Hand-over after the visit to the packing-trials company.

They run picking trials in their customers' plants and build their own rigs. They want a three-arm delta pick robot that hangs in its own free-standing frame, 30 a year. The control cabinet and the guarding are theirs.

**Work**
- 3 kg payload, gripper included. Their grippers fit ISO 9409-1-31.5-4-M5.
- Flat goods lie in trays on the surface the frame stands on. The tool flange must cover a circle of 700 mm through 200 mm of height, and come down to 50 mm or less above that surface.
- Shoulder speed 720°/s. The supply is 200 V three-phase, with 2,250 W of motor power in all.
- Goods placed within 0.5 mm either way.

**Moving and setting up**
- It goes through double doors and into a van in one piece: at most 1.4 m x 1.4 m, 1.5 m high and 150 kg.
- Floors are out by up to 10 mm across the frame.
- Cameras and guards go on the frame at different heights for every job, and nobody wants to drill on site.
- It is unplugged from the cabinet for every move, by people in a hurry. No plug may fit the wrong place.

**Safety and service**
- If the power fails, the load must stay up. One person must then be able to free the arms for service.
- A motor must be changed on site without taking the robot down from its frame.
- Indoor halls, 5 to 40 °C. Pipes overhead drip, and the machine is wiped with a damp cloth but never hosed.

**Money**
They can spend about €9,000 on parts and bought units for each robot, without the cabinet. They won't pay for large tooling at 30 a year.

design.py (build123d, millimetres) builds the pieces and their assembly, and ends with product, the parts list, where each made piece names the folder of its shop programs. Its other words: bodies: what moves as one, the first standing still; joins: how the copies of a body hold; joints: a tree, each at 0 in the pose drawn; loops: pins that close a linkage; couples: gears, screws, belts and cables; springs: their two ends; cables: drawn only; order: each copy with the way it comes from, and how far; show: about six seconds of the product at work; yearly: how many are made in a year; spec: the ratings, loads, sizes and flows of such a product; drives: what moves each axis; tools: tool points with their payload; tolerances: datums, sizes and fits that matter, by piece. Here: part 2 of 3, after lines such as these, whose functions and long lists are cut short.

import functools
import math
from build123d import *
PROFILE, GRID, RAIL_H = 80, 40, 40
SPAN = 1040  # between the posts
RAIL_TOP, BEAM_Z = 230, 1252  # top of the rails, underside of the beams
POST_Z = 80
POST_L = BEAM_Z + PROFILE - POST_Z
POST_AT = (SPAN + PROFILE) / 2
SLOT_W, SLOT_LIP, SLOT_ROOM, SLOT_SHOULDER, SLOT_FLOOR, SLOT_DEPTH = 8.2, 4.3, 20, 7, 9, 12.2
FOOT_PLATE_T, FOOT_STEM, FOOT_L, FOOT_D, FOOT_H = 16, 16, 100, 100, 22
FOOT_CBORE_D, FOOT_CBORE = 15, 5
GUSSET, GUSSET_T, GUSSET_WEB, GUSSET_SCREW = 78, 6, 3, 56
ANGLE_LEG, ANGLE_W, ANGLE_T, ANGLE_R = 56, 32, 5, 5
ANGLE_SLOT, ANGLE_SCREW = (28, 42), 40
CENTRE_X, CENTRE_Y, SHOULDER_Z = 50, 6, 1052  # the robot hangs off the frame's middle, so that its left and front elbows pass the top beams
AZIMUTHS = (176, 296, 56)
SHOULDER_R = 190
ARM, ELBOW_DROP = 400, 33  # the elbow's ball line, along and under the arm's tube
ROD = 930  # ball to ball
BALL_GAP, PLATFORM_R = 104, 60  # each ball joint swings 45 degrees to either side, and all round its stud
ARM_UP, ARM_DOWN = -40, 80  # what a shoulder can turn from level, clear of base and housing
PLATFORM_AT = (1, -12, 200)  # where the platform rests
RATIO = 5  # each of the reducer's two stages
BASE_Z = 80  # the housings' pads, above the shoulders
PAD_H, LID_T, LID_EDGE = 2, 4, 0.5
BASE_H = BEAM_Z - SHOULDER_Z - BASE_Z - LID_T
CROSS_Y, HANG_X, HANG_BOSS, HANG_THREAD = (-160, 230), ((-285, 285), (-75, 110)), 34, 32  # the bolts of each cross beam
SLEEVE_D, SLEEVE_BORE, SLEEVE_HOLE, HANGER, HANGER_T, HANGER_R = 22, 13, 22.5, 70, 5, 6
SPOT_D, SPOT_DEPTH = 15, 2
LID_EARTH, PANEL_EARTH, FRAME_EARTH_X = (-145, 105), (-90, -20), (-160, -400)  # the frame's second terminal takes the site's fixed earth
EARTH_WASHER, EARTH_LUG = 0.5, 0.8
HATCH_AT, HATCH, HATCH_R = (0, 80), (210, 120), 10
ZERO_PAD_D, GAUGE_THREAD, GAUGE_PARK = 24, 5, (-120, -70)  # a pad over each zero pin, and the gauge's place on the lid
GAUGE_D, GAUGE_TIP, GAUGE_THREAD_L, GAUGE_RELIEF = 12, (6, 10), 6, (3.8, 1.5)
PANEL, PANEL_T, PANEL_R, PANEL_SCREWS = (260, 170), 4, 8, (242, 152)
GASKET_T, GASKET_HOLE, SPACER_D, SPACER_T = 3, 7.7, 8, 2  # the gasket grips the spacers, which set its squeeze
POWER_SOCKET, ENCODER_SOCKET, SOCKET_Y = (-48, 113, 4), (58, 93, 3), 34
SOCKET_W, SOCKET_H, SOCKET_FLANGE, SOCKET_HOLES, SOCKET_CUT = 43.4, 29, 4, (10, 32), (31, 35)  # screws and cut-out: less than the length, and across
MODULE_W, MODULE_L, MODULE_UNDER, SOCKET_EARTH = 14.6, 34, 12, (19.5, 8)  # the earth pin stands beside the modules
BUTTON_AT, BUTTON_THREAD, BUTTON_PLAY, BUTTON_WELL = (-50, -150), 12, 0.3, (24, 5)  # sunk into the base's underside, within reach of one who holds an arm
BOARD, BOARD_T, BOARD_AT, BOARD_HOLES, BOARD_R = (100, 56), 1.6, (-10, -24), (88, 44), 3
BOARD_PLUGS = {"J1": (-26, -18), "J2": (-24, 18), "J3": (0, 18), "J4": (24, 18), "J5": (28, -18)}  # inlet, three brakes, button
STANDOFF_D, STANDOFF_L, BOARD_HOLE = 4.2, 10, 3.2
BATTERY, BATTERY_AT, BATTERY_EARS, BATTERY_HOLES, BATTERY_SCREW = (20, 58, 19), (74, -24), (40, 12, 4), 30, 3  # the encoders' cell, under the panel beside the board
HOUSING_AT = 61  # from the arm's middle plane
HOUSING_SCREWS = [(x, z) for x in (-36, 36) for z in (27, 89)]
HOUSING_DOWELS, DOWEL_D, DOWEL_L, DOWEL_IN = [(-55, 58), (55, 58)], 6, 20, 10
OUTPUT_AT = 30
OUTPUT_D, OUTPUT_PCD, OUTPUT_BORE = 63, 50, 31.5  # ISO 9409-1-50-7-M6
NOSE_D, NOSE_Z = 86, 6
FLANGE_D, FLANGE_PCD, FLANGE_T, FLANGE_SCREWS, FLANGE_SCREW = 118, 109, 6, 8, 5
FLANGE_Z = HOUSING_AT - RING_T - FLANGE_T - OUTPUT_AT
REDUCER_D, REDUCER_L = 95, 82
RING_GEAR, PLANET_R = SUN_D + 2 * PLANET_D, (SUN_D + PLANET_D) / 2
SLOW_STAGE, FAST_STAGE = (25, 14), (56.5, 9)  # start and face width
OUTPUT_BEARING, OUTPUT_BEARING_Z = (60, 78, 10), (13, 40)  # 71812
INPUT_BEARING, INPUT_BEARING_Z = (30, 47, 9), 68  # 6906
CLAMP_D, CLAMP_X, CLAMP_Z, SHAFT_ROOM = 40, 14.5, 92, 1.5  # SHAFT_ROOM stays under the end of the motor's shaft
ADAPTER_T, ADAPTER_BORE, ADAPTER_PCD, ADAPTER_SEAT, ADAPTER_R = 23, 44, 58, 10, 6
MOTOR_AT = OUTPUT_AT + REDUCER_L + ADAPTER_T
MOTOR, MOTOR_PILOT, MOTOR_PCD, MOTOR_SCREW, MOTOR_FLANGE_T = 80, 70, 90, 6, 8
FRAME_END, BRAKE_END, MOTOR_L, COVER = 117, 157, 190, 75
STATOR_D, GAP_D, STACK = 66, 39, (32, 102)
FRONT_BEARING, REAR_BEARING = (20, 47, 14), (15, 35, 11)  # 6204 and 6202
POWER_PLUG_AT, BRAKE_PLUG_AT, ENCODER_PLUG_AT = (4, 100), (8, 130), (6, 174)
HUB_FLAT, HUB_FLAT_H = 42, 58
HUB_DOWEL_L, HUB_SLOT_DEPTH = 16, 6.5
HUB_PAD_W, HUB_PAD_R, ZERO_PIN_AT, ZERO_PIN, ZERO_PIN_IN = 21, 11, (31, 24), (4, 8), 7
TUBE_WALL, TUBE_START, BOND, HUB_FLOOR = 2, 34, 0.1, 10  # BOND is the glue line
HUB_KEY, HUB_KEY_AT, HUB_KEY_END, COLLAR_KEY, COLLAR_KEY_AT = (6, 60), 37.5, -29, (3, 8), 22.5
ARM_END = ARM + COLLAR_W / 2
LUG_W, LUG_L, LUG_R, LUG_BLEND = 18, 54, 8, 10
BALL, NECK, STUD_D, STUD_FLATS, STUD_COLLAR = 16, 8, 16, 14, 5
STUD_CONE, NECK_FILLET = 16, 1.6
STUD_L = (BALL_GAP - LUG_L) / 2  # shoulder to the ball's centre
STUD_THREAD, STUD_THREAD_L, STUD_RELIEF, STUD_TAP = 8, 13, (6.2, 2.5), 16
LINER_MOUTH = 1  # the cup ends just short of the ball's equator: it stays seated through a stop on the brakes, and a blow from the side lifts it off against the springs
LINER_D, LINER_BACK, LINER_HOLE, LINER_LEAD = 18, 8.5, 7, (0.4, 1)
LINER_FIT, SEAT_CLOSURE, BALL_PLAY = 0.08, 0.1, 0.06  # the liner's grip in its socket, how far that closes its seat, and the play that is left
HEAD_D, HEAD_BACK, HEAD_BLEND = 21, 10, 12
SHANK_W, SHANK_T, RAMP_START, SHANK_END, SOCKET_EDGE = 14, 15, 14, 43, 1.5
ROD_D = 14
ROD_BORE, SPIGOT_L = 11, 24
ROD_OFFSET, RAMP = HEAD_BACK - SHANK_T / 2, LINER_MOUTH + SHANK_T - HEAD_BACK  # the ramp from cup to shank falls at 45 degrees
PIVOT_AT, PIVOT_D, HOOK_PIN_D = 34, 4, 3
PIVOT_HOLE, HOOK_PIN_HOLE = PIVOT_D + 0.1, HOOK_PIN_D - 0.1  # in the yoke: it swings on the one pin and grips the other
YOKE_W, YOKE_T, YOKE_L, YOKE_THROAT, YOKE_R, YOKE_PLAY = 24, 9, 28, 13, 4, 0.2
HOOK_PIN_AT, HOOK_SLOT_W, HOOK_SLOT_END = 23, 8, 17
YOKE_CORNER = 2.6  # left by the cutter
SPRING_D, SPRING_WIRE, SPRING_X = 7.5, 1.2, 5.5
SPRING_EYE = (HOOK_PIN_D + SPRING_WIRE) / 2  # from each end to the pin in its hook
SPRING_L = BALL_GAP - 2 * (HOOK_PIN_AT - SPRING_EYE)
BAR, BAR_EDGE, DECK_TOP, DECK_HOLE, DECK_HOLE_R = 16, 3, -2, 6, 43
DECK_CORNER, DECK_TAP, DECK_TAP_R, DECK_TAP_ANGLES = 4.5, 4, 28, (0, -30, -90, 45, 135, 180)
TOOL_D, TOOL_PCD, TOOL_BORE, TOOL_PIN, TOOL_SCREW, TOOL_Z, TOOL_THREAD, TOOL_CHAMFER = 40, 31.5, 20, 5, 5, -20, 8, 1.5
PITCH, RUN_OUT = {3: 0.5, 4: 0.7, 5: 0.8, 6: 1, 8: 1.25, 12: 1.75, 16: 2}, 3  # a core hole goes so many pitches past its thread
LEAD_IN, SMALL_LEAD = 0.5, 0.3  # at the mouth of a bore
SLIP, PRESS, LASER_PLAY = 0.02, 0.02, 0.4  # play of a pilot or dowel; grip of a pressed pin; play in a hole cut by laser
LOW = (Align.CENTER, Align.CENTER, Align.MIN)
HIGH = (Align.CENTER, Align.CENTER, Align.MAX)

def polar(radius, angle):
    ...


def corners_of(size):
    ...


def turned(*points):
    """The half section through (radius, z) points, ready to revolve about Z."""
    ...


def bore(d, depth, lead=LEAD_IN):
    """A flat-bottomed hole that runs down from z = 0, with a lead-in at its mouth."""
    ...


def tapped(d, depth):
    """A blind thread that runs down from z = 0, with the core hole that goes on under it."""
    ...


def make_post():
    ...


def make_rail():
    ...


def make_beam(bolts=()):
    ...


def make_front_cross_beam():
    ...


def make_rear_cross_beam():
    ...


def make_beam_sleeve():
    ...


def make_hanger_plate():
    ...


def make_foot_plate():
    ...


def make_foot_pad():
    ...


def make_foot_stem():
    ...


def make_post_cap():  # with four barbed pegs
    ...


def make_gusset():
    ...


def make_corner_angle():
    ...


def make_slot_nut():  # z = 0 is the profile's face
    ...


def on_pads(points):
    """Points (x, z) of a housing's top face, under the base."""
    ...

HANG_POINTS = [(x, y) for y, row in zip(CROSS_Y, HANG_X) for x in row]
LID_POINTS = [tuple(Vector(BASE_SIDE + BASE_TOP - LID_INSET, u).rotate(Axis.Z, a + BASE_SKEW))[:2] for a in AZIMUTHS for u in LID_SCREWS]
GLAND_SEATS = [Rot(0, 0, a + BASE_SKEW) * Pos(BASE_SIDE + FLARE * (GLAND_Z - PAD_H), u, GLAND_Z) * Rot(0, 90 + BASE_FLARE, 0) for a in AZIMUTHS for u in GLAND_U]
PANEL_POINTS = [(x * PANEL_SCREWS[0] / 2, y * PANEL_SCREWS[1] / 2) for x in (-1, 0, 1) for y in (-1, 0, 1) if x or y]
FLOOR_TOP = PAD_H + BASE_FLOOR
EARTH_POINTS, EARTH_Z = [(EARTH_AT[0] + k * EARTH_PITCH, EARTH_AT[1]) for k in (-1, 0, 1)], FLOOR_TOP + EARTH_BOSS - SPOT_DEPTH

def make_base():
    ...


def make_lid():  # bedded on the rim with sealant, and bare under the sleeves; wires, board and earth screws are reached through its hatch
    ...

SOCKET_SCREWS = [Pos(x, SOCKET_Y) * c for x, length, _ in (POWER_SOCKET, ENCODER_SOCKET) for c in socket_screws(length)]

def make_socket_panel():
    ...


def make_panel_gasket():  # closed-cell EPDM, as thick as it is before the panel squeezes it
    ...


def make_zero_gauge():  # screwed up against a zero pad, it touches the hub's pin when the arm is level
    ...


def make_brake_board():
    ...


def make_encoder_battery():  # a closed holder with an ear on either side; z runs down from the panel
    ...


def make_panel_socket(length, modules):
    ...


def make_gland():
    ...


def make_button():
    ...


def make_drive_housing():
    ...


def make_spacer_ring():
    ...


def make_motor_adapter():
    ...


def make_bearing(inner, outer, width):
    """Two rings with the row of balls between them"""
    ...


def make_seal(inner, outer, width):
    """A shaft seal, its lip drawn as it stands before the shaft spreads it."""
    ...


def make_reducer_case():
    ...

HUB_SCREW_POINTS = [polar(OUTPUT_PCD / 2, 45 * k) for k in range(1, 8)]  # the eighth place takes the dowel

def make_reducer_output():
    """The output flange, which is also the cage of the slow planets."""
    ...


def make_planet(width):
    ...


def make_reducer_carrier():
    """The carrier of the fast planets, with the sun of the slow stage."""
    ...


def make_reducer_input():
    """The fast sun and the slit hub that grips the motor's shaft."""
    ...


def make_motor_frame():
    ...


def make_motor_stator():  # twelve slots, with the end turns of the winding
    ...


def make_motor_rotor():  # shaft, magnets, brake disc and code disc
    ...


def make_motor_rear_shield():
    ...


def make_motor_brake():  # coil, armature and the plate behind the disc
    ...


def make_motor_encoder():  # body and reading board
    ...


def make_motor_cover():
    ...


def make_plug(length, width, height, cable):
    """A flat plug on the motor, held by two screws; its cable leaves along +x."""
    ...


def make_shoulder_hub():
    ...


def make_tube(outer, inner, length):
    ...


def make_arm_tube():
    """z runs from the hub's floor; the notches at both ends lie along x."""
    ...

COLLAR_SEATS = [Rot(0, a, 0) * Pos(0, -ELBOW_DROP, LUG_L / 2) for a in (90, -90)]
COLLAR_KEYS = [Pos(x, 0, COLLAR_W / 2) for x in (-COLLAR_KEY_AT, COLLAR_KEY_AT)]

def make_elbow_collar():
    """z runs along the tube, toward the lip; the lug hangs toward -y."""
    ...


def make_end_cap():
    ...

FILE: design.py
def stud_head(stock=0):
    """The half section of the stud above its shoulder: collar, cone, neck and ball, with stock on the ball."""
    ball = BALL / 2 + stock
    with BuildSketch() as half:
        Polygon((0, 0), (STUD_D / 2, 0), (STUD_D / 2, STUD_COLLAR), (NECK / 2, STUD_CONE), (NECK / 2, STUD_L), (0, STUD_L), align=None)
        with Locations((0, STUD_L)):
            Circle(ball)
        split(bisect_by=Plane.YZ)
        fillet([v for v in half.vertices() if abs(v.X - NECK / 2) < 0.01 and v.Y > STUD_CONE], NECK_FILLET)
    return half.sketch


def make_ball_stud():
    relief, relief_l = STUD_RELIEF
    r = STUD_THREAD / 2
    with BuildPart() as stud:
        revolve(Plane.XZ * stud_head(), Axis.Z)
        revolve(turned((0, -STUD_THREAD_L), (r - 1, -STUD_THREAD_L), (r, 1 - STUD_THREAD_L), (r, -relief_l), (relief / 2, -relief_l), (relief / 2, 0), (0, 0)), Axis.Z)
        with PolarLocations(STUD_FLATS / 2 + 2, 2):
            Box(4, STUD_D, 2 * STUD_COLLAR, align=LOW, mode=Mode.SUBTRACT)
    return stud.part


SEAT_D = BALL + BALL_PLAY + SEAT_CLOSURE  # as turned, before the liner is pressed in


def make_cup_liner():  # z runs outward from the ball's centre; the springs keep it on its socket's floor, and a worn one is hooked out by its pole hole
    r = (LINER_D + LINER_FIT) / 2
    with BuildPart() as liner:
        revolve(turned((LINER_HOLE / 2, LINER_MOUTH), (r, LINER_MOUTH), (r, LINER_BACK - LINER_LEAD[1]), (r - LINER_LEAD[0], LINER_BACK), (LINER_HOLE / 2, LINER_BACK)), Axis.Z)
        Sphere(SEAT_D / 2, mode=Mode.SUBTRACT)
    return liner.part


def socket_outline():
    with BuildSketch() as outline:
        Circle(HEAD_D / 2)
        Rectangle(SHANK_W, SHANK_END, align=(Align.CENTER, Align.MIN))
        fillet([v for v in outline.vertices() if 1 < v.Y < HEAD_D], HEAD_BLEND)
    return outline.sketch


SPIGOT_D = ROD_BORE - 2 * BOND


def make_rod_socket():
    """The ball's centre is the origin; y runs along the rod and z outward."""
    inside = HEAD_BACK - SHANK_T
    with BuildPart() as socket:
        extrude(Pos(0, 0, inside) * socket_outline(), SHANK_T)
        fillet([e for e in socket.faces().sort_by(Axis.Z)[-1].edges() if e.center().Y < SHANK_END - 0.1], SOCKET_EDGE)
        with BuildSketch(Plane.YZ):
            Polygon((-HEAD_D, inside), (RAMP_START + RAMP, inside), (RAMP_START, LINER_MOUTH), (-HEAD_D, LINER_MOUTH), align=None)
        extrude(amount=HEAD_D, both=True, mode=Mode.SUBTRACT)
        with Locations(Pos(0, 0, LINER_MOUTH) * Rot(180, 0, 0)):
            add(bore(LINER_D, LINER_BACK - LINER_MOUTH, SMALL_LEAD), mode=Mode.SUBTRACT)
        with BuildSketch(Plane.XZ.offset(-SHANK_END)), Locations((0, ROD_OFFSET)):
            Circle(SPIGOT_D / 2)
        extrude(amount=-SPIGOT_L)
        chamfer(socket.edges().group_by(Axis.Y)[-1], LEAD_IN)
        with Locations(Pos(0, PIVOT_AT) * Rot(0, 90, 0)):
            Hole((PIVOT_D - PRESS) / 2)
    return socket.part


def yoke_outline():
    with BuildSketch() as outline:
        with Locations((0, -YOKE_T / 2)):
            Rectangle(YOKE_W, YOKE_L + YOKE_T / 2, align=(Align.CENTER, Align.MIN))
        with Locations((0, YOKE_THROAT)):
            RectangleRounded(SHANK_W + 2 * YOKE_PLAY, YOKE_L, YOKE_CORNER, align=(Align.CENTER, Align.MAX), mode=Mode.SUBTRACT)
        with Locations((-SPRING_X, HOOK_SLOT_END), (SPRING_X, HOOK_SLOT_END)):
            RectangleRounded(HOOK_SLOT_W, YOKE_L, YOKE_CORNER, align=(Align.CENTER, Align.MIN), mode=Mode.SUBTRACT)
    return outline.sketch


def make_spring_yoke():
    """It swings about x; y runs toward the springs."""
    with BuildPart() as yoke:
        extrude(yoke_outline(), YOKE_T / 2, both=True)
        fillet(yoke.edges().filter_by(Axis.X).group_by(Axis.Y)[0], YOKE_R)
        for y, d in ((0, PIVOT_HOLE), (HOOK_PIN_AT, HOOK_PIN_HOLE)):
            with Locations(Pos(0, y) * Rot(0, 90, 0)):
                Hole(d / 2)
    return yoke.part


def make_spring():
    with BuildPart() as spring:
        add(make_tube(SPRING_D, SPRING_D - 2 * SPRING_WIRE, SPRING_L))
        with BuildSketch(Plane.XZ):
            for z in (SPRING_EYE, SPRING_L - SPRING_EYE):
                SlotCenterPoint((SPRING_D / 2, z), (0, z), HOOK_PIN_D)
        extrude(amount=SPRING_D, both=True, mode=Mode.SUBTRACT)
    return spring.part


def platform_outline():
    with BuildSketch() as outline:
        Polygon(*[Vector(PLATFORM_R + x, y * LUG_L / 2).rotate(Axis.Z, a) for a in (0, 120, 240) for x, y in ((-BAR / 2 - 2, -1), (BAR / 2, -1), (BAR / 2, 1), (-BAR / 2 - 2, 1))], align=None)
        fillet([v for v in outline.vertices() if math.hypot(v.X, v.Y) < PLATFORM_R], DECK_CORNER)
    return outline.sketch


PLATFORM_SEATS = [Rot(0, 0, a) * Pos(PLATFORM_R, s * LUG_L / 2) * Rot(-90 * s, 0, 0) for a in (0, 120, 240) for s in (1, -1)]


def make_platform():
    with BuildPart() as platform:
        extrude(Pos(0, 0, -BAR / 2) * platform_outline(), DECK_TOP + BAR / 2)
        with BuildPart() as bars:
            with PolarLocations(PLATFORM_R, 3):
                Box(BAR, LUG_L, BAR)
            chamfer([e for e in bars.edges().group_by(Axis.Z)[-1] if e.length > BAR + 1], BAR_EDGE)
        with Locations((0, 0, TOOL_Z)):
            Cylinder(TOOL_D / 2, -TOOL_Z - BAR / 2, align=LOW)
        with Locations((0, 0, DECK_TOP)):
            add(bore(TOOL_BORE, DECK_TOP - TOOL_Z, TOOL_CHAMFER), mode=Mode.SUBTRACT)
            with PolarLocations(DECK_HOLE_R, 3):
                Hole(DECK_HOLE / 2)
            with Locations(*[polar(DECK_TAP_R, a) for a in DECK_TAP_ANGLES]):
                Hole(DECK_TAP / 2)
        with Locations(Pos(0, 0, TOOL_Z) * Rot(180, 0, 0)):
            with PolarLocations(TOOL_PCD / 2, 4, 45):
                add(tapped(TOOL_SCREW, TOOL_THREAD), mode=Mode.SUBTRACT)
            with Locations((TOOL_PCD / 2, 0)):
                add(bore(TOOL_PIN, TOOL_THREAD), mode=Mode.SUBTRACT)
        with Locations(*PLATFORM_SEATS):
            add(tapped(STUD_THREAD, STUD_TAP), mode=Mode.SUBTRACT)
    return platform.part


# ======================================================================== standard parts
KEY = {3: 2.5, 4: 3, 5: 4, 6: 5, 8: 6, 12: 6}


def make_screw(d, length, head, key, socket_top):
    """A shank under the head's half section, with its hexagon socket."""
    with BuildPart() as screw:
        revolve(turned((0, -length), (0.42 * d, -length), (d / 2, 0.08 * d - length), *head, (0, socket_top)), Axis.Z)
        with BuildSketch(Plane.XY.offset(socket_top)):
            RegularPolygon(key / 2, 6, major_radius=False)
        extrude(amount=-0.4 * d, mode=Mode.SUBTRACT)
    return screw.part


def make_cap_screw(d, length):
    r = {3: 5.5, 4: 7, 5: 8.5, 6: 10, 8: 13}[d] / 2
    return make_screw(d, length, [(d / 2, 0), (r, 0), (r, 0.9 * d), (r - 0.1 * d, d)], KEY[d], d)


def make_button_screw(d, length):
    r, h, key = {4: (3.8, 2.2, 2.5), 8: (7, 4.4, 5)}[d]
    return make_screw(d, length, [(d / 2, 0), (r, 0), (r, 0.15 * h), (0.9 * r, 0.4 * h), (0.7 * r, 0.75 * h), (0.45 * r, h)], key, h)


def make_countersunk_screw(d, length):
    return make_screw(d, length, [(d / 2, -0.62 * d), (1.12 * d, 0)], 2.5, 0)


def make_set_screw(d, length):
    return make_screw(d, length, [(d / 2, 0)], KEY[d], 0)


def make_nut(d, flats, height):
    with BuildPart() as nut:
        with BuildSketch():
            RegularPolygon(flats / 2, 6, major_radius=False)
            Circle(d / 2, mode=Mode.SUBTRACT)
        extrude(amount=height)
    return nut.part


def make_lock_nut():  # M4, with its nylon ring
    with BuildPart() as nut:
        add(make_nut(4, 7, 3.2))
        revolve(turned((2, 3.2), (3.3, 3.2), (2.8, 5), (2, 5)), Axis.Z)
    return nut.part


def make_hex_bolt(d, length, flats, height):
    with BuildPart() as bolt:
        with BuildSketch():
            RegularPolygon(flats / 2, 6, major_radius=False)
        extrude(amount=height)
        Cylinder(d / 2, length, align=HIGH)
    return bolt.part


def make_pin(d, length):
    with BuildPart() as pin:
        Cylinder(d / 2, length, align=LOW)
        chamfer(pin.edges().filter_by(GeomType.CIRCLE), 0.1 * d)
    return pin.part


def make_grooved_pin(d, length):  # the ridges beside its three grooves stand 0.1 proud and bite into the yoke
    with BuildPart() as pin:
        add(make_pin(d, length))
        with BuildSketch(), PolarLocations(d / 2, 3):
            Rectangle(0.4, 0.4, rotation=45)
        extrude(amount=length, mode=Mode.SUBTRACT)
    return pin.part


# ======================================================================== where everything stands
def frame_at(origin, x, z):
    return Plane(origin, x, z).location


FLIP = Rot(180, 0, 0)
SIDES = [Rot(0, 0, a) for a in (0, 90, 180, 270)]
LYING = frame_at((0, 0, 0), (0, 1, 0), (1, 0, 0))  # a profile along x
POSTS = [s * Pos(POST_AT, POST_AT, POST_Z) for s in SIDES]
RAILS = [s * Pos(0, POST_AT, RAIL_TOP - RAIL_H / 2) * LYING for s in SIDES]
BEAMS = [s * Pos(0, POST_AT, BEAM_Z + PROFILE / 2) * LYING for s in SIDES]
CROSS_BEAMS = [Pos(0, CENTRE_Y + y, BEAM_Z + PROFILE / 2) * LYING for y in CROSS_Y]
HANGERS = [Pos(CENTRE_X + x, CENTRE_Y + y, BEAM_Z + PROFILE) for x, y in HANG_POINTS]
GUSSETS = [s * frame_at((end * SPAN / 2, POST_AT, z), (-end, 0, 0), (0, 0, way)) for z, way in ((RAIL_TOP - RAIL_H, -1), (RAIL_TOP, 1), (BEAM_Z, -1)) for s in SIDES for end in (-1, 1)]
GUSSETS += [frame_at((end * SPAN / 2, CENTRE_Y + y + way * PROFILE / 2, BEAM_Z + PROFILE / 2), (-end, 0, 0), (0, way, 0)) for y in CROSS_Y for end in (-1, 1) for way in (-1, 1)]
ANGLES = [s * frame_at((SPAN / 2, SPAN / 2, RAIL_TOP - RAIL_H / 2), (-1, 0, 0), (0, -1, 0)) for s in SIDES]
LEGS = (Location(), frame_at((0, 0, 0), (0, 0, 1), (1, 0, 0)))
SLOT_SEATS = [(g * leg * Pos(GUSSET_SCREW, y), GUSSET_T) for g in GUSSETS for leg in LEGS for y in (-GRID / 2, GRID / 2)] + [(a * leg * Pos(ANGLE_SCREW, 0), ANGLE_T) for a in ANGLES for leg in LEGS]
SLOT_SEATS += [(h * c, HANGER_T) for h in HANGERS for c in corners_of((GRID, GRID))]

ROBOT = Pos(CENTRE_X, CENTRE_Y, SHOULDER_Z)
BASE = ROBOT * Pos(0, 0, BASE_Z)
LID = BASE * Pos(0, 0, BASE_H)
GASKET_AT = LID * Pos(*HATCH_AT, LID_T)
PANEL_AT = GASKET_AT * Pos(0, 0, SPACER_T)
BUTTON = BASE * Pos(*BUTTON_AT, PAD_H + BUTTON_WELL[1]) * FLIP
BOARD_PLACE = PANEL_AT * Pos(*BOARD_AT, PANEL_T - STANDOFF_L) * FLIP
BATTERY_PLACE = PANEL_AT * Pos(*BATTERY_AT) * FLIP
EARTH_SEATS = [BASE * Pos(x, y, EARTH_Z) for x, y in EARTH_POINTS] + [LID * Pos(*LID_EARTH, LID_T), LID * Pos(*LID_EARTH) * FLIP, PANEL_AT * Pos(*PANEL_EARTH) * FLIP]
ON_LUG = Pos(0, 0, EARTH_WASHER + EARTH_LUG)
FRAME_EARTHS = [frame_at((x, CENTRE_Y + CROSS_Y[1] - PROFILE / 2, BEAM_Z + GRID / 2), (1, 0, 0), (0, -1, 0)) for x in FRAME_EARTH_X]
NUT_SEATS = [seat for seat, grip in SLOT_SEATS] + FRAME_EARTHS
SHOULDERS = [ROBOT * Rot(0, 0, a) * Pos(SHOULDER_R, 0, 0) for a in AZIMUTHS]
AXIAL = frame_at((0, 0, 0), (-1, 0, 0), (0, 1, 0))  # z along the motor, y up
HOUSINGS, REDUCERS, MOTORS = [[s * AXIAL * Pos(0, 0, z) for s in SHOULDERS] for z in (HOUSING_AT, OUTPUT_AT, MOTOR_AT)]
INPUTS = [r * Rot(0, 0, 180) for r in REDUCERS]  # clamp and access hole face down, so a motor is changed with its housing in place
HOUSING_TOP = frame_at((0, BASE_Z, 0), (1, 0, 0), (0, 1, 0))


def arm_angles(platform):
    """How far each arm points down when the platform's centre is at that place."""
    angles = []
    for shoulder in SHOULDERS:
        x, y, z = (shoulder.inverse() * Pos(platform)).position + Vector(PLATFORM_R, 0, 0)
        crank, reach = math.hypot(ARM, ELBOW_DROP), math.hypot(x, z)
        opening = math.acos((crank**2 + reach**2 + y**2 - ROD**2) / (2 * crank * reach))
        angles.append(math.degrees(math.atan2(-z, x) - opening - math.atan2(ELBOW_DROP, ARM)))
    return angles


POSE = arm_angles(PLATFORM_AT)
ARMS = [s * Rot(0, a, 0) for s, a in zip(SHOULDERS, POSE)]
OUTPUTS = [a * AXIAL * Pos(0, 0, OUTPUT_AT) for a in ARMS]
ALONG_ARM = frame_at((0, 0, 0), (0, 1, 0), (1, 0, 0))
PLATFORM = Pos(PLATFORM_AT) * Rot(0, 0, AZIMUTHS[0])
BALL_LINES = [(arm * Pos(ARM, 0, -ELBOW_DROP), Pos(PLATFORM_AT) * Rot(0, 0, a) * Pos(PLATFORM_R, 0, 0)) for arm, a in zip(ARMS, AZIMUTHS)]
STUDS, SOCKETS, YOKES = [], [], []  # by arm, then elbow and platform, then the two sides
for elbow, wrist in BALL_LINES:
    for line, other in ((elbow, wrist), (wrist, elbow)):
        along = (other.position - line.position).normalized()
        for side in (1, -1):
            out = Plane(line).y_dir * side
            pivot = along.cross(out).normalized()
            STUDS.append(line * Pos(0, side * LUG_L / 2) * Rot(-90 * side, 0, 0))
            SOCKETS.append(frame_at(line.position + out * BALL_GAP / 2, pivot, pivot.cross(along)))
            YOKES.append(frame_at((SOCKETS[-1] * Pos(0, PIVOT_AT)).position, pivot, out.cross(pivot)))
ACROSS = Pos(-YOKE_W / 2, 0) * Rot(0, 90, 0)
LENGTHWAYS = Rot(-90, 0, 0)
SPRINGS = [y * frame_at((x, HOOK_PIN_AT - SPRING_EYE, 0), (0, 0, -1), (0, 1, 0)) for y in YOKES[::2] for x in (-SPRING_X, SPRING_X)]
UPPER_SOCKETS = [s for k, s in enumerate(SOCKETS) if k % 4 < 2]


def on_motor(at, turn, height=MOTOR / 2):
    return Pos(at[0], height, at[1]) * Rot(-90, 0, turn)


PLUGS = (on_motor(POWER_PLUG_AT, 180), on_motor(BRAKE_PLUG_AT, 180), on_motor(ENCODER_PLUG_AT, 0, COVER / 2))


def ring_of(radius, count, start=0):
    return [Pos(*polar(radius, start + 360 * k / count)) for k in range(count)]


def copies(piece, places, *offsets):
    """The piece at each place, and there at each of the offsets."""
    return [Part(piece.wrapped.Moved((p * o).wrapped)) for p in places for o in offsets or [Location()]]


if __name__ == "__main__":
    frame_screw, flange_screw = make_button_screw(8, 16), make_cap_screw(5, 20)
    assembly = Compound(children=[
        *copies(make_post(), POSTS),  # Post
        *copies(make_rail(), RAILS),  # Rail
        *copies(make_beam(), BEAMS),  # Beam
        CROSS_BEAMS[0] * make_front_cross_beam(),  # Front cross beam-1
        CROSS_BEAMS[1] * make_rear_cross_beam(),  # Rear cross beam-1
        *copies(make_gusset(), GUSSETS),  # Gusset
        *copies(make_corner_angle(), ANGLES),  # Corner angle
        *copies(make_slot_nut(), NUT_SEATS),  # Slot nut
        *copies(frame_screw, [p * Pos(0, 0, grip) for p, grip in SLOT_SEATS]),  # Frame screw
        *copies(make_post_cap(), POSTS, Pos(0, 0, POST_L)),  # Post cap
        *copies(make_foot_plate(), POSTS, FLIP),  # Foot plate
        *copies(make_button_screw(8, 25), POSTS, *[c * FLIP * Pos(0, 0, FOOT_PLATE_T - FOOT_CBORE) for c in corners_of((GRID, GRID))]),  # Foot plate screw
        *copies(make_foot_pad(), POSTS, Pos(0, 0, -POST_Z) * Rot(0, 0, 45)),  # Foot pad
        *copies(make_foot_stem(), POSTS, Pos(0, 0, 8 - POST_Z)),  # Foot stem
        *copies(make_tube(30, 17, 3), POSTS, FLIP * Pos(0, 0, FOOT_PLATE_T)),  # Foot washer
        *copies(make_nut(FOOT_STEM, 24, 14.8), POSTS, FLIP * Pos(0, 0, FOOT_PLATE_T + 3)),  # Foot nut
        BASE * make_base(),  # Base-1
        LID * make_lid(),  # Lid-1
        *copies(make_countersunk_screw(4, 12), [LID * Pos(x, y, LID_T - 0.12) for x, y in LID_POINTS]),  # Lid screw, thread lock
        *copies(make_beam_sleeve(), [LID * Pos(x, y, LID_T) for x, y in HANG_POINTS]),  # Beam sleeve
        *copies(make_hanger_plate(), HANGERS),  # Hanger plate
        *copies(make_tube(24, 13, 2.5), HANGERS, Pos(0, 0, HANGER_T)),  # Base washer
        *copies(make_hex_bolt(12, 120, 18, 7.5), HANGERS, Pos(0, 0, HANGER_T + 2.5)),  # Base bolt, thread lock
        *copies(make_gland(), [BASE], *GLAND_SEATS),  # Cable gland
        LID * Pos(*GAUGE_PARK, LID_T) * make_zero_gauge(),  # Zero gauge-1
        *copies(make_tube(8, 4.3, EARTH_WASHER), EARTH_SEATS),  # Earth washer
        *copies(make_tube(9, 4.3, EARTH_LUG), EARTH_SEATS, Pos(0, 0, EARTH_WASHER)),  # Earth lug
        *copies(make_button_screw(4, 12), [s * ON_LUG for s in EARTH_SEATS[:4]] + [PANEL_AT * Pos(*PANEL_EARTH, PANEL_T)]),  # Earth screw
        *copies(make_lock_nut(), EARTH_SEATS[4:], ON_LUG),  # Earth nut
        *copies(make_tube(15, 8.4, EARTH_LUG), FRAME_EARTHS),  # Frame earth lug
        *copies(make_button_screw(8, 12), FRAME_EARTHS, Pos(0, 0, EARTH_LUG)),  # Frame earth screw
        GASKET_AT * make_panel_gasket(),  # Panel gasket-1
        *copies(make_tube(SPACER_D, 4.3, SPACER_T), [GASKET_AT * Pos(x, y) for x, y in PANEL_POINTS]),  # Panel spacer
        PANEL_AT * make_socket_panel(),  # Socket panel-1
        *copies(make_button_screw(4, 10), [PANEL_AT * Pos(x, y, PANEL_T) for x, y in PANEL_POINTS]),  # Panel screw, thread lock
        PANEL_AT * Pos(POWER_SOCKET[0], SOCKET_Y, PANEL_T) * make_panel_socket(*POWER_SOCKET[1:]),  # Power socket-1
        PANEL_AT * Pos(ENCODER_SOCKET[0], SOCKET_Y, PANEL_T) * make_panel_socket(*ENCODER_SOCKET[1:]),  # Encoder socket-1
        *copies(make_button_screw(4, 10), [PANEL_AT * Pos(0, 0, PANEL_T + SOCKET_FLANGE)], *SOCKET_SCREWS),  # Socket screw, thread lock
        BUTTON * make_button(),  # Brake release button-1
        BASE * Pos(*BUTTON_AT, FLOOR_TOP) * make_nut(BUTTON_THREAD, 15, 2.5),  # Button nut-1
        *copies(make_tube(STANDOFF_D, 3, STANDOFF_L), [PANEL_AT * Pos(*BOARD_AT, PANEL_T) * c * FLIP for c in corners_of(BOARD_HOLES)]),  # Standoff
        BOARD_PLACE * make_brake_board(),  # Brake board-1
        *copies(make_cap_screw(3, 8), [BOARD_PLACE * c * Pos(0, 0, BOARD_T) for c in corners_of(BOARD_HOLES)]),  # Board screw, thread lock
        BATTERY_PLACE * make_encoder_battery(),  # Encoder battery-1
        *copies(make_cap_screw(3, 8), [BATTERY_PLACE * Pos(s * BATTERY_HOLES / 2, 0, BATTERY_EARS[2]) for s in (-1, 1)]),  # Battery screw, thread lock
        *copies(make_drive_housing(), HOUSINGS),  # Drive housing
        *copies(make_pin(DOWEL_D, DOWEL_L), HOUSINGS, *[HOUSING_TOP * Pos(x, -z, -DOWEL_IN) for x, z in HOUSING_DOWELS]),  # Housing dowel
        *copies(make_cap_screw(8, 25), [BASE * Pos(x, y, FLOOR_TOP - SPOT_DEPTH) for x, y in on_pads(HOUSING_SCREWS)]),  # Housing screw, thread lock
        *copies(make_spacer_ring(), HOUSINGS, FLIP),  # Spacer ring
        *copies(make_reducer_case(), REDUCERS),  # Reducer case
        *copies(make_seal(OUTPUT_D, OUTPUT_BEARING[1], 6), REDUCERS, Pos(0, 0, NOSE_Z + 0.5)),  # Output seal
        *copies(make_bearing(*OUTPUT_BEARING), REDUCERS, *[Pos(0, 0, z) for z in OUTPUT_BEARING_Z]),  # Output bearing
        *copies(make_reducer_output(), OUTPUTS),  # Reducer output
        *copies(make_planet(SLOW_STAGE[1]), OUTPUTS, *[p * Pos(0, 0, SLOW_STAGE[0]) for p in ring_of(PLANET_R, 3)]),  # Slow planet
        *copies(make_reducer_carrier(), REDUCERS),  # Reducer carrier
        *copies(make_planet(FAST_STAGE[1]), REDUCERS, *[p * Pos(0, 0, FAST_STAGE[0]) for p in ring_of(PLANET_R, 3)]),  # Fast planet
        *copies(make_reducer_input(), INPUTS),  # Reducer input
        *copies(make_bearing(*INPUT_BEARING), REDUCERS, Pos(0, 0, INPUT_BEARING_Z)),  # Input bearing
        *copies(make_seal(INPUT_BEARING[0], 40, 5), REDUCERS, Pos(0, 0, REDUCER_L + 1.5) * FLIP),  # Input seal
        *copies(make_cap_screw(5, 12), INPUTS, Pos(CLAMP_X, 3.5, CLAMP_Z) * LENGTHWAYS),  # Clamp screw
        *copies(flange_screw, REDUCERS, *[p * Pos(0, 0, FLANGE_Z) * FLIP for p in ring_of(FLANGE_PCD / 2, FLANGE_SCREWS)]),  # Reducer screw, thread lock
        *copies(make_motor_adapter(), INPUTS, Pos(0, 0, REDUCER_L)),  # Motor adapter
        *copies(flange_screw, REDUCERS, *[p * Pos(0, 0, REDUCER_L + ADAPTER_SEAT) for p in ring_of(ADAPTER_PCD / 2, 4)]),  # Adapter screw, thread lock
        *copies(make_set_screw(12, 12), INPUTS, Pos(CLAMP_X, MOTOR / 2, CLAMP_Z) * LENGTHWAYS),  # Access plug, thread lock
        *copies(make_motor_frame(), MOTORS),  # Motor frame
        *copies(make_motor_stator(), MOTORS),  # Motor stator
        *copies(make_motor_rotor(), MOTORS),  # Motor rotor
        *copies(make_bearing(*FRONT_BEARING), MOTORS, Pos(0, 0, 3)),  # Motor front bearing
        *copies(make_bearing(*REAR_BEARING), MOTORS, Pos(0, 0, FRAME_END + 1)),  # Motor rear bearing
        *copies(make_motor_rear_shield(), MOTORS),  # Motor rear shield
        *copies(make_motor_brake(), MOTORS),  # Motor brake
        *copies(make_motor_encoder(), MOTORS),  # Motor encoder
        *copies(make_motor_cover(), MOTORS),  # Motor cover
        *copies(make_plug(26, 20, 15, 6.5), MOTORS, PLUGS[0]),  # Power plug
        *copies(make_plug(18, 14, 12, 4.5), MOTORS, PLUGS[1]),  # Brake plug
        *copies(make_plug(24, 20, 17, 6), MOTORS, PLUGS[2]),  # Encoder plug
        *copies(make_cap_screw(6, 20), MOTORS, *[p * Pos(0, 0, MOTOR_FLANGE_T) for p in ring_of(MOTOR_PCD / 2, 4, 45)]),  # Motor screw, thread lock
        *copies(make_shoulder_hub(), ARMS),  # Shoulder hub
        *copies(make_pin(DOWEL_D, HUB_DOWEL_L), OUTPUTS, Pos(OUTPUT_PCD / 2, 0, DOWEL_IN - HUB_DOWEL_L)),  # Hub dowel
        *copies(make_pin(*ZERO_PIN), ARMS, Pos(*ZERO_PIN_AT, HUB_FLAT_H / 2 - ZERO_PIN_IN)),  # Zero pin
        *copies(make_cap_screw(6, 20), OUTPUTS, *[Pos(x, y, -HUB_FLOOR) * FLIP for x, y in HUB_SCREW_POINTS]),  # Hub screw, thread lock
        *copies(make_pin(*HUB_KEY), ARMS, Pos(HUB_KEY_AT, HUB_KEY_END) * LENGTHWAYS),  # Hub key pin
        *copies(make_arm_tube(), ARMS, Pos(TUBE_START, 0) * ALONG_ARM),  # Arm tube
        *copies(make_elbow_collar(), ARMS, Pos(ARM, 0) * ALONG_ARM),  # Elbow collar
        *copies(make_pin(*COLLAR_KEY), ARMS, *[Pos(ARM, 0) * ALONG_ARM * k * FLIP for k in COLLAR_KEYS]),  # Collar key pin
        *copies(make_end_cap(), ARMS, Pos(ARM_END, 0) * ALONG_ARM),  # End cap
        *copies(make_ball_stud(), STUDS),  # Ball stud
        *copies(make_rod_socket(), SOCKETS),  # Rod socket
        *copies(make_cup_liner(), SOCKETS),  # Cup liner
        *copies(make_tube(ROD_D, ROD_BORE, ROD - 2 * SHANK_END), UPPER_SOCKETS, Pos(0, SHANK_END, ROD_OFFSET) * LENGTHWAYS),  # Rod tube
        *copies(make_pin(PIVOT_D, YOKE_W), SOCKETS, Pos(0, PIVOT_AT) * ACROSS),  # Pivot pin
        *copies(make_spring_yoke(), YOKES),  # Spring yoke
        *copies(make_grooved_pin(HOOK_PIN_D, YOKE_W), YOKES, Pos(0, HOOK_PIN_AT) * ACROSS),  # Hook pin
        *copies(make_spring(), SPRINGS),  # Spring
        PLATFORM * make_platform(),  # Platform-1
    ])

# ======================================================================== the product
def named(piece, *numbers):
    return [f"{piece}-{n}" for n in numbers]


def share(piece, k, each=1):
    """The copies of a piece that belong to the k-th arm, drive or corner."""
    return named(piece, *range(k * each + 1, (k + 1) * each + 1))


def point(place, *at):
    return [round(v, 4) for v in (place * Pos(*at)).position]


def way(place, *along):
    return [round(v, 6) for v in (place * Pos(*along)).position - place.position]


def made(folder, material, finish, **more):
    return {"folder": folder, "material": material, "finish": finish, **more}


def unit(name, material, finish, grams, **more):
    return {"bought": name, "material": material, "finish": finish, "grams": grams, **more}


def thread(d, start, end, male=False, pitch=None):
    return {"male": male, "d": d, "pitch": pitch or PITCH[d], "from": list(start), "to": list(end)}


SERVO = "AC servo motor 750 W 200 V, 80 mm flange, 2.4 N m rated, 7.2 N m peak, 3000 rpm, with 24 V 3.2 N m brake and multi-turn absolute encoder"
REDUCER = "planetary reducer size 90, flange output, two stages 25:1, 3 arcmin, 130 N m"  # its lasting torque; it bears 1.8 times that in short peaks
FOOT = "levelling foot M16 x 100, pad 100"
LOCKED = ", thread lock"
ALU, WHITE, BLACK, SILVER = "aluminium 6061-T6", "#f0f0f2 paint", "#1a1a1c paint", "anodised aluminium"
PIECES = {
    "Post": made("post", "aluminium 6063-T6", SILVER),
    "Rail": made("rail", "aluminium 6063-T6", SILVER),
    "Beam": made("beam", "aluminium 6063-T6", SILVER),
    "Front cross beam": made("front_cross_beam", "aluminium 6063-T6", SILVER),
    "Rear cross beam": made("rear_cross_beam", "aluminium 6063-T6", SILVER),
    "Beam sleeve": made("beam_sleeve", "mild steel S235", "zinc steel"),
    "Hanger plate": made("hanger_plate", "mild steel S235", "zinc steel"),
    "Corner angle": made("corner_angle", "mild steel S235", "zinc steel"),
    "Foot plate": made("foot_plate", ALU, SILVER),
    "Base": made("base", "aluminium A356", WHITE),
    "Lid": made("lid", "aluminium 5052-H32", WHITE, threads=[thread(GAUGE_THREAD, (*GAUGE_PARK, LID_T), (*GAUGE_PARK, 0))]),
    "Zero gauge": made("zero_gauge", "stainless steel 303", "stainless steel", threads=[thread(GAUGE_THREAD, (0, 0, -GAUGE_RELIEF[1]), (0, 0, -GAUGE_THREAD_L), True)]),
    "Panel gasket": made("panel_gasket", "foam", "black rubber"),
    "Socket panel": made("socket_panel", "aluminium 5052-H32", SILVER),
    "Brake board": made("brake_board", "FR4", "green"),
    "Drive housing": made("drive_housing", "aluminium A356", WHITE),
    "Spacer ring": made("spacer_ring", ALU, "aluminium"),
    "Motor adapter": made("motor_adapter", ALU, "black anodised aluminium"),
    "Shoulder hub": made("shoulder_hub", ALU, SILVER),
    "Elbow collar": made("elbow_collar", ALU, SILVER, threads=[thread(STUD_THREAD, point(p), point(p, 0, 0, -STUD_TAP)) for p in COLLAR_SEATS]),
    "End cap": made("end_cap", "ABS", "black plastic"),
    "Ball stud": made("ball_stud", "stainless steel 420", "stainless steel", threads=[thread(STUD_THREAD, (0, 0, -STUD_RELIEF[1]), (0, 0, -STUD_THREAD_L), True)]),
    "Cup liner": made("cup_liner", "acetal (POM)", "white plastic"),
    "Rod socket": made("rod_socket", ALU, SILVER),
    "Spring yoke": made("spring_yoke", "acetal (POM)", "white plastic"),
    "Spring": made("spring", "spring steel", "blackened steel"),
    "Platform": made("platform", ALU, SILVER, threads=[thread(STUD_THREAD, point(p), point(p, 0, 0, -STUD_TAP)) for p in PLATFORM_SEATS]),
    "Gusset": unit("die-cast corner gusset 80 x 80 for slot 8 profile", "aluminium A380", "aluminium", 210),
    "Slot nut": unit("slot nut M8 for slot 8 profile", "steel", "zinc steel", 12, threads=[thread(8, (0, 0, -SLOT_LIP), (0, 0, -11))]),
    "Post cap": unit("end cap 80 x 80 for slot 8 profile", "PA6", "black plastic", 28),
    "Foot pad": unit(FOOT, "PA6-GF30", "black plastic", 150),
    "Foot stem": unit(FOOT, "steel", "zinc steel", 190, threads=[thread(FOOT_STEM, (0, 0, FOOT_L), (0, 0, FOOT_H + 2), True)]),
    "Arm tube": unit("carbon fibre tube 48 x 44, twill, cut to length within 0.05 and notched at both ends in one plane", "carbon fibre", "#141416 plastic", 170),
    "Rod tube": unit("carbon fibre tube 14 x 11, cut to length within 0.05", "carbon fibre", "#141416 plastic", 77),
    "Reducer case": unit(REDUCER, "steel", "blackened steel", 1650, threads=[thread(5, point(p, 0, 0, REDUCER_L), point(p, 0, 0, REDUCER_L - 12)) for p in ring_of(ADAPTER_PCD / 2, 4)]),
    "Reducer output": unit(REDUCER, "steel", "blackened steel", 780, threads=[thread(6, (x, y, 0), (x, y, 13)) for x, y in HUB_SCREW_POINTS]),
    "Reducer carrier": unit(REDUCER, "steel", "steel", 200),
    "Reducer input": unit(REDUCER, "steel", "steel", 170, threads=[thread(5, (CLAMP_X, -0.75, CLAMP_Z), (CLAMP_X, -13, CLAMP_Z))]),
    "Slow planet": unit(REDUCER, "steel", "steel", 50),
    "Fast planet": unit(REDUCER, "steel", "steel", 32),
    "Output bearing": unit(REDUCER, "steel", "steel", 100),
    "Input bearing": unit(REDUCER, "steel", "steel", 50),
    "Output seal": unit(REDUCER, "rubber NBR", "black rubber", 12),
    "Input seal": unit(REDUCER, "rubber NBR", "black rubber", 4),
    "Motor frame": unit(SERVO, "aluminium", BLACK, 720),
    "Motor stator": unit(SERVO, "steel", "copper", 1250),
    "Motor rotor": unit(SERVO, "steel", "steel", 850),
    "Motor front bearing": unit(SERVO, "steel", "steel", 105),
    "Motor rear bearing": unit(SERVO, "steel", "steel", 45),
    "Motor rear shield": unit(SERVO, "aluminium", BLACK, 300),
    "Motor brake": unit(SERVO, "steel", "zinc steel", 380),
    "Motor encoder": unit(SERVO, "PBT-GF30", "green plastic", 40),
    "Motor cover": unit(SERVO, "PBT-GF30", BLACK, 90),
    "Power plug": unit(SERVO, "PBT-GF30", "black plastic", 15),
    "Brake plug": unit(SERVO, "PBT-GF30", "black plastic", 6),
    "Encoder plug": unit(SERVO, "PBT-GF30", "black plastic", 14),
    "Power socket": unit("modular bulkhead socket size 16B, IP65, with leading earth contact, three 6-pole modules 500 V 16 A and a 12-pole module 24 V 10 A", "aluminium A380", "grey paint", 260),
    "Encoder socket": unit("modular bulkhead socket size 10B, IP65, with three shielded 8-pole modules", "aluminium A380", "grey paint", 210),
    "Encoder battery": unit("lithium battery 3.6 V, size AA, in a closed holder with two screw ears and a 2-core lead", "PBT-GF30", "black plastic", 30),
    "Panel spacer": unit("spacer 8 x 4.3 x 2", "aluminium", "aluminium", 0.2),
    "Brake release button": unit("push button switch, momentary, 12 mm, 24 V 3 A", "brass", "nickel", 9, threads=[thread(BUTTON_THREAD, (0, 0, 0), (0, 0, -18), True, 0.75)]),
    "Button nut": unit("lock nut M12 x 0.75", "brass", "nickel", 1.7, threads=[thread(BUTTON_THREAD, (0, 0, 0), (0, 0, 2.5), pitch=0.75)]),
    "Cable gland": {"bought": "GLAND M12"},
    "Earth washer": unit("serrated lock washer DIN 6798 A 4.3", "steel", "zinc steel", 0.14),
    "Earth lug": unit("ring terminal M4, 2.5 mm2", "copper", "tin", 0.4),
    "Frame earth lug": unit("ring terminal M8, 2.5 mm2", "copper", "tin", 0.9),  # the beam is scraped bare under it
    "Hook pin": unit("grooved pin ISO 8740 3 x 24", "steel", "zinc steel", 1.3),
    **{name: {"bought": size, "finish": "zinc steel"} for name, size in {
        "Frame screw": "ISO7380 M8x16", "Foot plate screw": "ISO7380 M8x25", "Foot nut": "ISO4032 M16", "Foot washer": "ISO7089 M16", "Base washer": "ISO7089 M12",
        "Earth screw": "ISO7380 M4x12", "Earth nut": "ISO10511 M4", "Frame earth screw": "ISO7380 M8x12", "Standoff": "STANDOFF M3x10", "Clamp screw": "ISO4762 M5x12",
        "Housing dowel": "ISO2338 6x20", "Hub dowel": "ISO2338 6x16", "Pivot pin": "ISO2338 4x24", "Zero pin": "ISO2338 4x8", "Hub key pin": "ISO2338 6x60", "Collar key pin": "ISO2338 3x8",
        "Base bolt, thread lock": "ISO4017 M12x120", "Lid screw, thread lock": "ISO10642 M4x12", "Panel screw, thread lock": "ISO7380 M4x10", "Socket screw, thread lock": "ISO7380 M4x10",
        "Board screw, thread lock": "ISO4762 M3x8", "Battery screw, thread lock": "ISO4762 M3x8",
        "Housing screw, thread lock": "ISO4762 M8x25", "Reducer screw, thread lock": "ISO4762 M5x20", "Adapter screw, thread lock": "ISO4762 M5x20",
        "Access plug, thread lock": "ISO4026 M12x12", "Motor screw, thread lock": "ISO4762 M6x20", "Hub screw, thread lock": "ISO4762 M6x20"}.items()},
}

# A shoulder's range is that of the bare joint. As on any delta, the three together could drive the platform into rails, posts or floor:
# the controller's limit is the cylinder WORK_D by WORK_Z, which takes the shoulders from -30 to 68 degrees and the balls 29 to either side
BODIES, JOINTS, LOOPS, COUPLES, JOINS, SPRING_ENDS = {"frame": []}, [], [], [], [], []
for k, (shoulder, pose) in enumerate(zip(SHOULDERS, POSE)):
    n, own = k + 1, functools.partial(share, k=k)
    axis = {"type": "hinge", "on": "frame", "axis": way(shoulder, 0, 1, 0)}
    BODIES[f"arm {n}"] = [c for piece in ("Reducer output", "Shoulder hub", "Hub dowel", "Zero pin", "Hub key pin", "Arm tube", "Elbow collar", "End cap") for c in own(piece)]
    BODIES[f"arm {n}"] += own("Slow planet", each=3) + own("Hub screw" + LOCKED, each=7) + own("Collar key pin", each=2) + own("Ball stud", each=4)[:2]
    BODIES[f"carrier {n}"] = own("Reducer carrier") + own("Fast planet", each=3)
    BODIES[f"rotor {n}"] = own("Motor rotor") + own("Reducer input") + own("Clamp screw")
    JOINTS += [{"name": f"shoulder {n}", "moves": f"arm {n}", "at": point(REDUCERS[k], 0, 0, SLOW_STAGE[0]), "range": [round(a - pose, 1) for a in (ARM_UP, ARM_DOWN)], **axis},
               {"name": f"carrier {n}", "moves": f"carrier {n}", "at": point(REDUCERS[k], 0, 0, OUTPUT_BEARING_Z[1]), **axis},
               {"name": f"rotor {n}", "moves": f"rotor {n}", "at": point(MOTORS[k], 0, 0, STACK[0]), **axis}]
    COUPLES += [{"follows": f"carrier {n}", "drive": f"shoulder {n}", "ratio": RATIO, "between": [f"Reducer carrier-{n}", f"Reducer output-{n}"], "unit": True},
                {"follows": f"rotor {n}", "drive": f"carrier {n}", "ratio": RATIO, "between": [f"Reducer input-{n}", f"Reducer carrier-{n}"], "unit": True}]
    JOINS += [[f"{a}-{n}", f"{b}-{n}", how] for a, b, how in (("Arm tube", "Shoulder hub", "glue"), ("Elbow collar", "Arm tube", "glue"), ("End cap", "Elbow collar", "glue"), ("Zero pin", "Shoulder hub", "press"),
                                                              ("Hub key pin", "Shoulder hub", "press"), ("Reducer input", "Motor rotor", "clamp"))]
    JOINS += [[dowel, f"Drive housing-{n}", "press"] for dowel in own("Housing dowel", each=2)] + [[pin, f"Elbow collar-{n}", "press"] for pin in own("Collar key pin", each=2)]
    rods = [f"rod {n}{side}" for side in "ab"]
    for s, rod in enumerate(rods):
        ends, tube = (4 * k + s + 1, 4 * k + s + 3), f"Rod tube-{2 * k + s + 1}"
        BODIES[rod] = [tube] + named("Rod socket", *ends) + named("Cup liner", *ends) + named("Pivot pin", *ends)
        JOINS += [j for e in ends for j in ([f"Rod socket-{e}", tube, "glue"], [f"Cup liner-{e}", f"Rod socket-{e}", "press"], [f"Pivot pin-{e}", f"Rod socket-{e}", "press"], [f"Hook pin-{e}", f"Spring yoke-{e}", "press"])]
        upper, lower = [{"type": "ball", "at": point(SOCKETS[e - 1]), "axis": way(SOCKETS[e - 1], 0, 0, 1)} for e in ends]  # the cup's axis
        JOINTS.append({"name": f"elbow {n}{rod[-1]}", "on": f"arm {n}", "moves": rod, **upper})
        if rod == "rod 1a":
            JOINTS.append({"name": "platform ball", "on": rod, "moves": "platform", **lower})
        else:
            LOOPS.append({"between": [rod, "platform"], **lower})
    for e, end in enumerate(("upper", "lower")):
        tie, first = f"{end} springs {n}", 4 * k + 2 * e
        BODIES[tie] = [c for piece in ("Spring yoke", "Hook pin", "Spring") for c in named(piece, first + 1, first + 2)]
        JOINTS.append({"name": f"{end} yoke {n}", "type": "hinge", "on": rods[e], "moves": tie, "at": point(YOKES[first + e]), "axis": way(YOKES[first], 1, 0, 0)})
        LOOPS.append({"between": [tie, rods[1 - e]], "at": point(YOKES[first + 1 - e]), "axis": way(YOKES[first], 1, 0, 0)})
        SPRING_ENDS += [{"copy": f"Spring-{first + j + 1}", "from": [tie, point(SPRINGS[first + j])], "to": [tie, point(SPRINGS[first + j], 0, 0, SPRING_L)]} for j in (0, 1)]
BODIES["platform"] = ["Platform-1"] + [c for k in range(3) for c in share("Ball stud", k, 4)[2:]]
JOINS += [[f"Post cap-{n}", f"Post-{n}", "press"] for n in range(1, 5)] + [[f"Standoff-{n}", "Socket panel-1", "press"] for n in range(1, 5)]


# ---- Order of assembly
# Fixtures hold the profiles until their gussets are on, and platform and rods until the springs, stretched with a puller, are hooked on
# Each arm cures in a jig that takes the hub by its pilot and dowel and the collar by its balls, 400 out and in line within 0.05
# All six rods cure in one jig, their cups clamped on two balls 930 apart, which sets their length within 0.05 and turns both cups the same way
# The clamp screw comes in the reducer's hub, and is only tightened at its step
# The head is wired on the bench, before lid and panel go on, and raised on a lift table; no lead passes round a beam
def put(names, place=Location(), along=(0, 0, 1), travel=40):
    return {"put": names, "from": way(place, *along), "travel": travel}


def group(name, *steps):
    return {"group": name, "steps": list(steps)}


def with_nuts(copy, place, start, end, height):
    """A profile, and its slot nuts slid in from the nearer end, the deepest first."""
    rows = {}
    for n, seat in enumerate(NUT_SEATS, 1):
        x, y, z = (place.inverse() * seat * Pos(0, 0, -SLOT_LIP)).position
        if abs(x) < PROFILE / 2 and abs(y) < height / 2 and start < z < end:
            rows.setdefault(round(min(start - z, end - z, key=abs)), []).append(f"Slot nut-{n}")
    return [{"put": [copy]}] + [put(rows[d], place, (0, 0, math.copysign(1, d)), abs(d) + 15) for d in sorted(rows, key=abs, reverse=True)]


DOWN, ORDER = (0, 0, -1), []
for k, post in enumerate(POSTS):
    ORDER += [group(f"post {k + 1}", *with_nuts(f"Post-{k + 1}", post, 0, POST_L, PROFILE), put(share("Post cap", k)), put(share("Foot plate", k), along=DOWN),
                    put(share("Foot plate screw", k, 4), along=DOWN), group(f"foot {k + 1}", {"put": share("Foot pad", k) + share("Foot stem", k)}, put(share("Foot nut", k), travel=70), put(share("Foot washer", k), travel=70)),
                    put([f"@foot {k + 1}"], along=DOWN, travel=60)), put([f"@post {k + 1}"])]
BARS = [(f"Rail-{k + 1}", p, RAIL_H) for k, p in enumerate(RAILS)] + [(f"Beam-{k + 1}", p, PROFILE) for k, p in enumerate(BEAMS)]
for copy, place, height in BARS + [(f"{which} cross beam-1", p, PROFILE) for which, p in zip(("Front", "Rear"), CROSS_BEAMS)]:
    ORDER += [group(f"{copy} with nuts", *with_nuts(copy, place, -SPAN / 2, SPAN / 2, height)), put([f"@{copy} with nuts"], travel=100)]
for piece, places, each, first in (("Gusset", GUSSETS, 2, 0), ("Corner angle", ANGLES, 1, 2 * len(GUSSETS))):
    for k, place in enumerate(places):
        ORDER.append(put(share(piece, k), place, (0.7, 0, 0.7), 30))
        ORDER += [put(share("Frame screw", 2 * first // each + 2 * k + j, each), place * leg, travel=50) for j, leg in enumerate(LEGS)]

REDUCER_PARTS = {"Reducer case": 1, "Reducer output": 1, "Reducer carrier": 1, "Reducer input": 1, "Slow planet": 3, "Fast planet": 3, "Output bearing": 2, "Input bearing": 1, "Output seal": 1, "Input seal": 1}
MOTOR_PARTS = [piece for piece, what in PIECES.items() if what.get("bought") == SERVO]


def on_seat(k, fastener, travel=40):
    """The washer and lug of the k-th earth seat, and what holds them."""
    return [put([copy], EARTH_SEATS[k], travel=travel) for copy in (f"Earth washer-{k + 1}", f"Earth lug-{k + 1}", fastener)]


HEAD = [{"put": ["Base-1"]}, *[put(share("Cable gland", k, 3), GLAND_SEATS[3 * k]) for k in range(3)], put(["Brake release button-1"], BUTTON), put(["Button nut-1"], travel=110)]
for k, drive in enumerate(HOUSINGS):
    own = functools.partial(share, k=k)
    HEAD += [group(f"drive {k + 1}", {"put": own("Drive housing")}, put(own("Housing dowel", each=2)), put(own("Spacer ring"), drive, DOWN),
                   put([c for piece, each in REDUCER_PARTS.items() for c in own(piece, each=each)], drive, DOWN, 90), put(own("Reducer screw" + LOCKED, each=FLANGE_SCREWS), drive, DOWN),
                   put(own("Motor adapter"), drive, travel=90), put(own("Adapter screw" + LOCKED, each=4), drive, travel=90),
                   put([c for piece in MOTOR_PARTS for c in own(piece)], drive, travel=100), put(own("Motor screw" + LOCKED, each=4), drive, travel=210),
                   put(own("Clamp screw"), along=DOWN, travel=100), put(own("Access plug" + LOCKED), along=DOWN, travel=60)),
             put([f"@drive {k + 1}"], along=DOWN), put(own("Housing screw" + LOCKED, each=4), travel=140), *on_seat(k, f"Earth screw-{k + 1}", 110)]
HEAD += [group("lid", {"put": ["Lid-1"]}, *on_seat(3, "Earth screw-4"), *on_seat(4, "Earth nut-1")),
         put(["@lid"]), put(share("Lid screw" + LOCKED, 0, 6)), put(["Zero gauge-1"]), put(["Panel gasket-1"]), put(share("Panel spacer", 0, 8)),
         group("panel", {"put": ["Socket panel-1"]}, put(share("Standoff", 0, 4)), put(["Power socket-1", "Encoder socket-1"]), put(share("Socket screw" + LOCKED, 0, 8)),
               put(["Earth screw-5"]), *on_seat(5, "Earth nut-2"), put(["Brake board-1"], along=DOWN), put(share("Board screw" + LOCKED, 0, 4), along=DOWN),
               put(["Encoder battery-1"], along=DOWN), put(share("Battery screw" + LOCKED, 0, 2), along=DOWN)),
         put(["@panel"]), put(share("Panel screw" + LOCKED, 0, 8))]
ORDER += [group("head", *HEAD), put(["@head"], along=DOWN, travel=100), put(share("Beam sleeve", 0, 4), travel=90), put(share("Hanger plate", 0, 4)),
          put(named("Frame screw", *range(len(SLOT_SEATS) - 4 * len(HANGERS) + 1, len(SLOT_SEATS) + 1))), put(share("Base washer", 0, 4)), put(share("Base bolt" + LOCKED, 0, 4), travel=130),
          put(share("Frame earth lug", 0, 2), FRAME_EARTHS[0], travel=15), put(share("Frame earth screw", 0, 2), FRAME_EARTHS[0], travel=20)]
for k, arm in enumerate(ARMS):
    own = functools.partial(share, k=k)
    ORDER += [group(f"upper arm {k + 1}", {"put": own("Shoulder hub")}, put(own("Zero pin"), arm), put(own("Hub key pin"), arm, (0, 1, 0), 70), put(own("Arm tube"), arm, (1, 0, 0)),
                    group(f"elbow {k + 1}", {"put": own("Elbow collar")}, put(own("Collar key pin", each=2), arm, (1, 0, 0)), *[put([f"Ball stud-{j + 1}"], STUDS[j]) for j in (4 * k, 4 * k + 1)]),
                    put([f"@elbow {k + 1}"], arm, (1, 0, 0)), put(own("End cap"), arm, (1, 0, 0))),
              put(own("Hub dowel"), arm, (0, -1, 0), 20), put([f"@upper arm {k + 1}"], arm, (0, -1, 0), 20), put(own("Hub screw" + LOCKED, each=7), arm, (0, -1, 0), 80)]
ORDER += [group("platform", {"put": ["Platform-1"]}, *[put([f"Ball stud-{j + 1}"], STUDS[j], travel=14) for j in range(12) if j % 4 > 1]), put(["@platform"], along=DOWN)]
for r in range(6):
    ends = (2 * r - r % 2, 2 * r - r % 2 + 2)
    steps = [{"put": [f"Rod tube-{r + 1}"]}]
    for j in ends:
        steps += [put([f"Rod socket-{j + 1}"], SOCKETS[j], (0, -1, 0)), put([f"Cup liner-{j + 1}"], SOCKETS[j], DOWN), put([f"Spring yoke-{j + 1}"], YOKES[j], (0, 1, 0)),
                  put([f"Pivot pin-{j + 1}", f"Hook pin-{j + 1}"], YOKES[j], (1, 0, 0))]
    outside = [(-SPAN, 0, 0), (0, -SPAN, 0), (0, SPAN, 0)][r // 2]
    ORDER += [group(f"rod {r + 1}", *steps), {"put": [f"@rod {r + 1}"], "path": [way(SOCKETS[ends[0]], 0, 0, 45), way(SHOULDERS[r // 2], 70, 0, 0), (0, 0, 90), outside]}]
ORDER += [put(share("Spring", j, 2), YOKES[2 * j], travel=12) for j in range(6)]


# ---- Cables
def cable(d, *stations):
    """A cable through its stations: (point, direction), or a point that it passes smoothly."""
    run = [Vector(s[0]) if len(tuple(s)) == 2 else Vector(s) for s in stations]
    ways = [Vector(s[1]) if len(tuple(s)) == 2 else (run[k + 1] - run[k]).normalized() + (run[k] - run[k - 1]).normalized() for k, s in enumerate(stations)]
    return {"d": d, "finish": "black rubber", "through": [["frame", [round(v, 1) for v in p], [round(v, 3) for v in w.normalized()]] for p, w in zip(run, ways)]}


def under_module(socket, k):
    x, _, modules = socket
    return point(PANEL_AT, x + (k - (modules - 1) / 2) * MODULE_W, SOCKET_Y, PANEL_T - MODULE_UNDER)


def on_board(plug):
    return point(BOARD_PLACE, *BOARD_PLUGS[plug], 10)


def at_lug(seat, angle, leaves=-1, reach=4.5):
    """Where a wire meets the rim of a lug, and its direction there."""
    return point(seat, *polar(reach, angle), 2.5), [leaves * v for v in way(seat, *polar(1, angle), 0.5)]


# Each motor's way up beside the base to its glands, from its shoulder (x outward, y along the motor): power, brake, encoder
RISES = [([(52, 237, 65), (88, 237, 92), (109, 237, 140), (110, 245, 185), (85, 290, 195), (50, 280, 180)], [(40, 263, 64), (62, 262, 101), (86, 262, 146), (55, 295, 180), (25, 265, 180)],
          [(-53, 305, 65), (-44, 299, 120), (-50, 293, 163), (-20, 282, 185)]),
         ([(56, 228, 38), (80, 210, 8), (96, 176, -9), (103, 143, 25), (105, 128, 90), (120, 120, 165), (125, 165, 183), (112, 240, 176), (72, 270, 172)], [(42, 263, 62), (45, 260, 80), (25, 265, 115), (20, 260, 150)],
          [(-54, 322, 49), (-60, 349, 58), (-60, 371, 90), (-45, 345, 125), (-25, 295, 150)]),
         ([(52, 237, 65), (88, 237, 92), (115, 260, 140), (100, 270, 170), (60, 265, 175)], [(40, 263, 64), (35, 265, 100), (30, 265, 120)], [(-54, 305, 66), (-25, 295, 115), (-10, 265, 155)])]
# Inside, each lead makes a loose turn in its bay and runs on to its end, so that the panel lifts off and lies beside the hatch with all leads on
COIL_AT, COIL_R, COIL_DROP, LEAD_STEP = (165, 90), 50, 6, 8
RUNS = [((-100, 50, 74), (-70, 10, 66), (-10, 70, 62)), ((-20, 60, 78), (20, -10, 66), (60, 60, 64)), ((0, 115, 76), (20, 80, 68), (52, 122, 66))]
BUTTON_RUN = [(-60, -130, 80), (-90, -70, 95), (-40, -20, 95), (35, 0, 90), (35, 55, 80)]
EARTH_RUNS = [[(-105, 110, 75), (-125, 45, 48), (-70, -30, 50), (-30, -10, 48)], [(0, -10, 50), (-30, -60, 70), (-80, -40, 85), (-90, 20, 100)], [(15, 65, 50), (-40, 150, 55), (-120, 160, 85)], [(-160, 150, 132)]]
PLUG_MOUTHS, RISING = ((23, 0, 7.5), (19, 0, 6), (22, 0, 8.5)), (0, 0, 1)
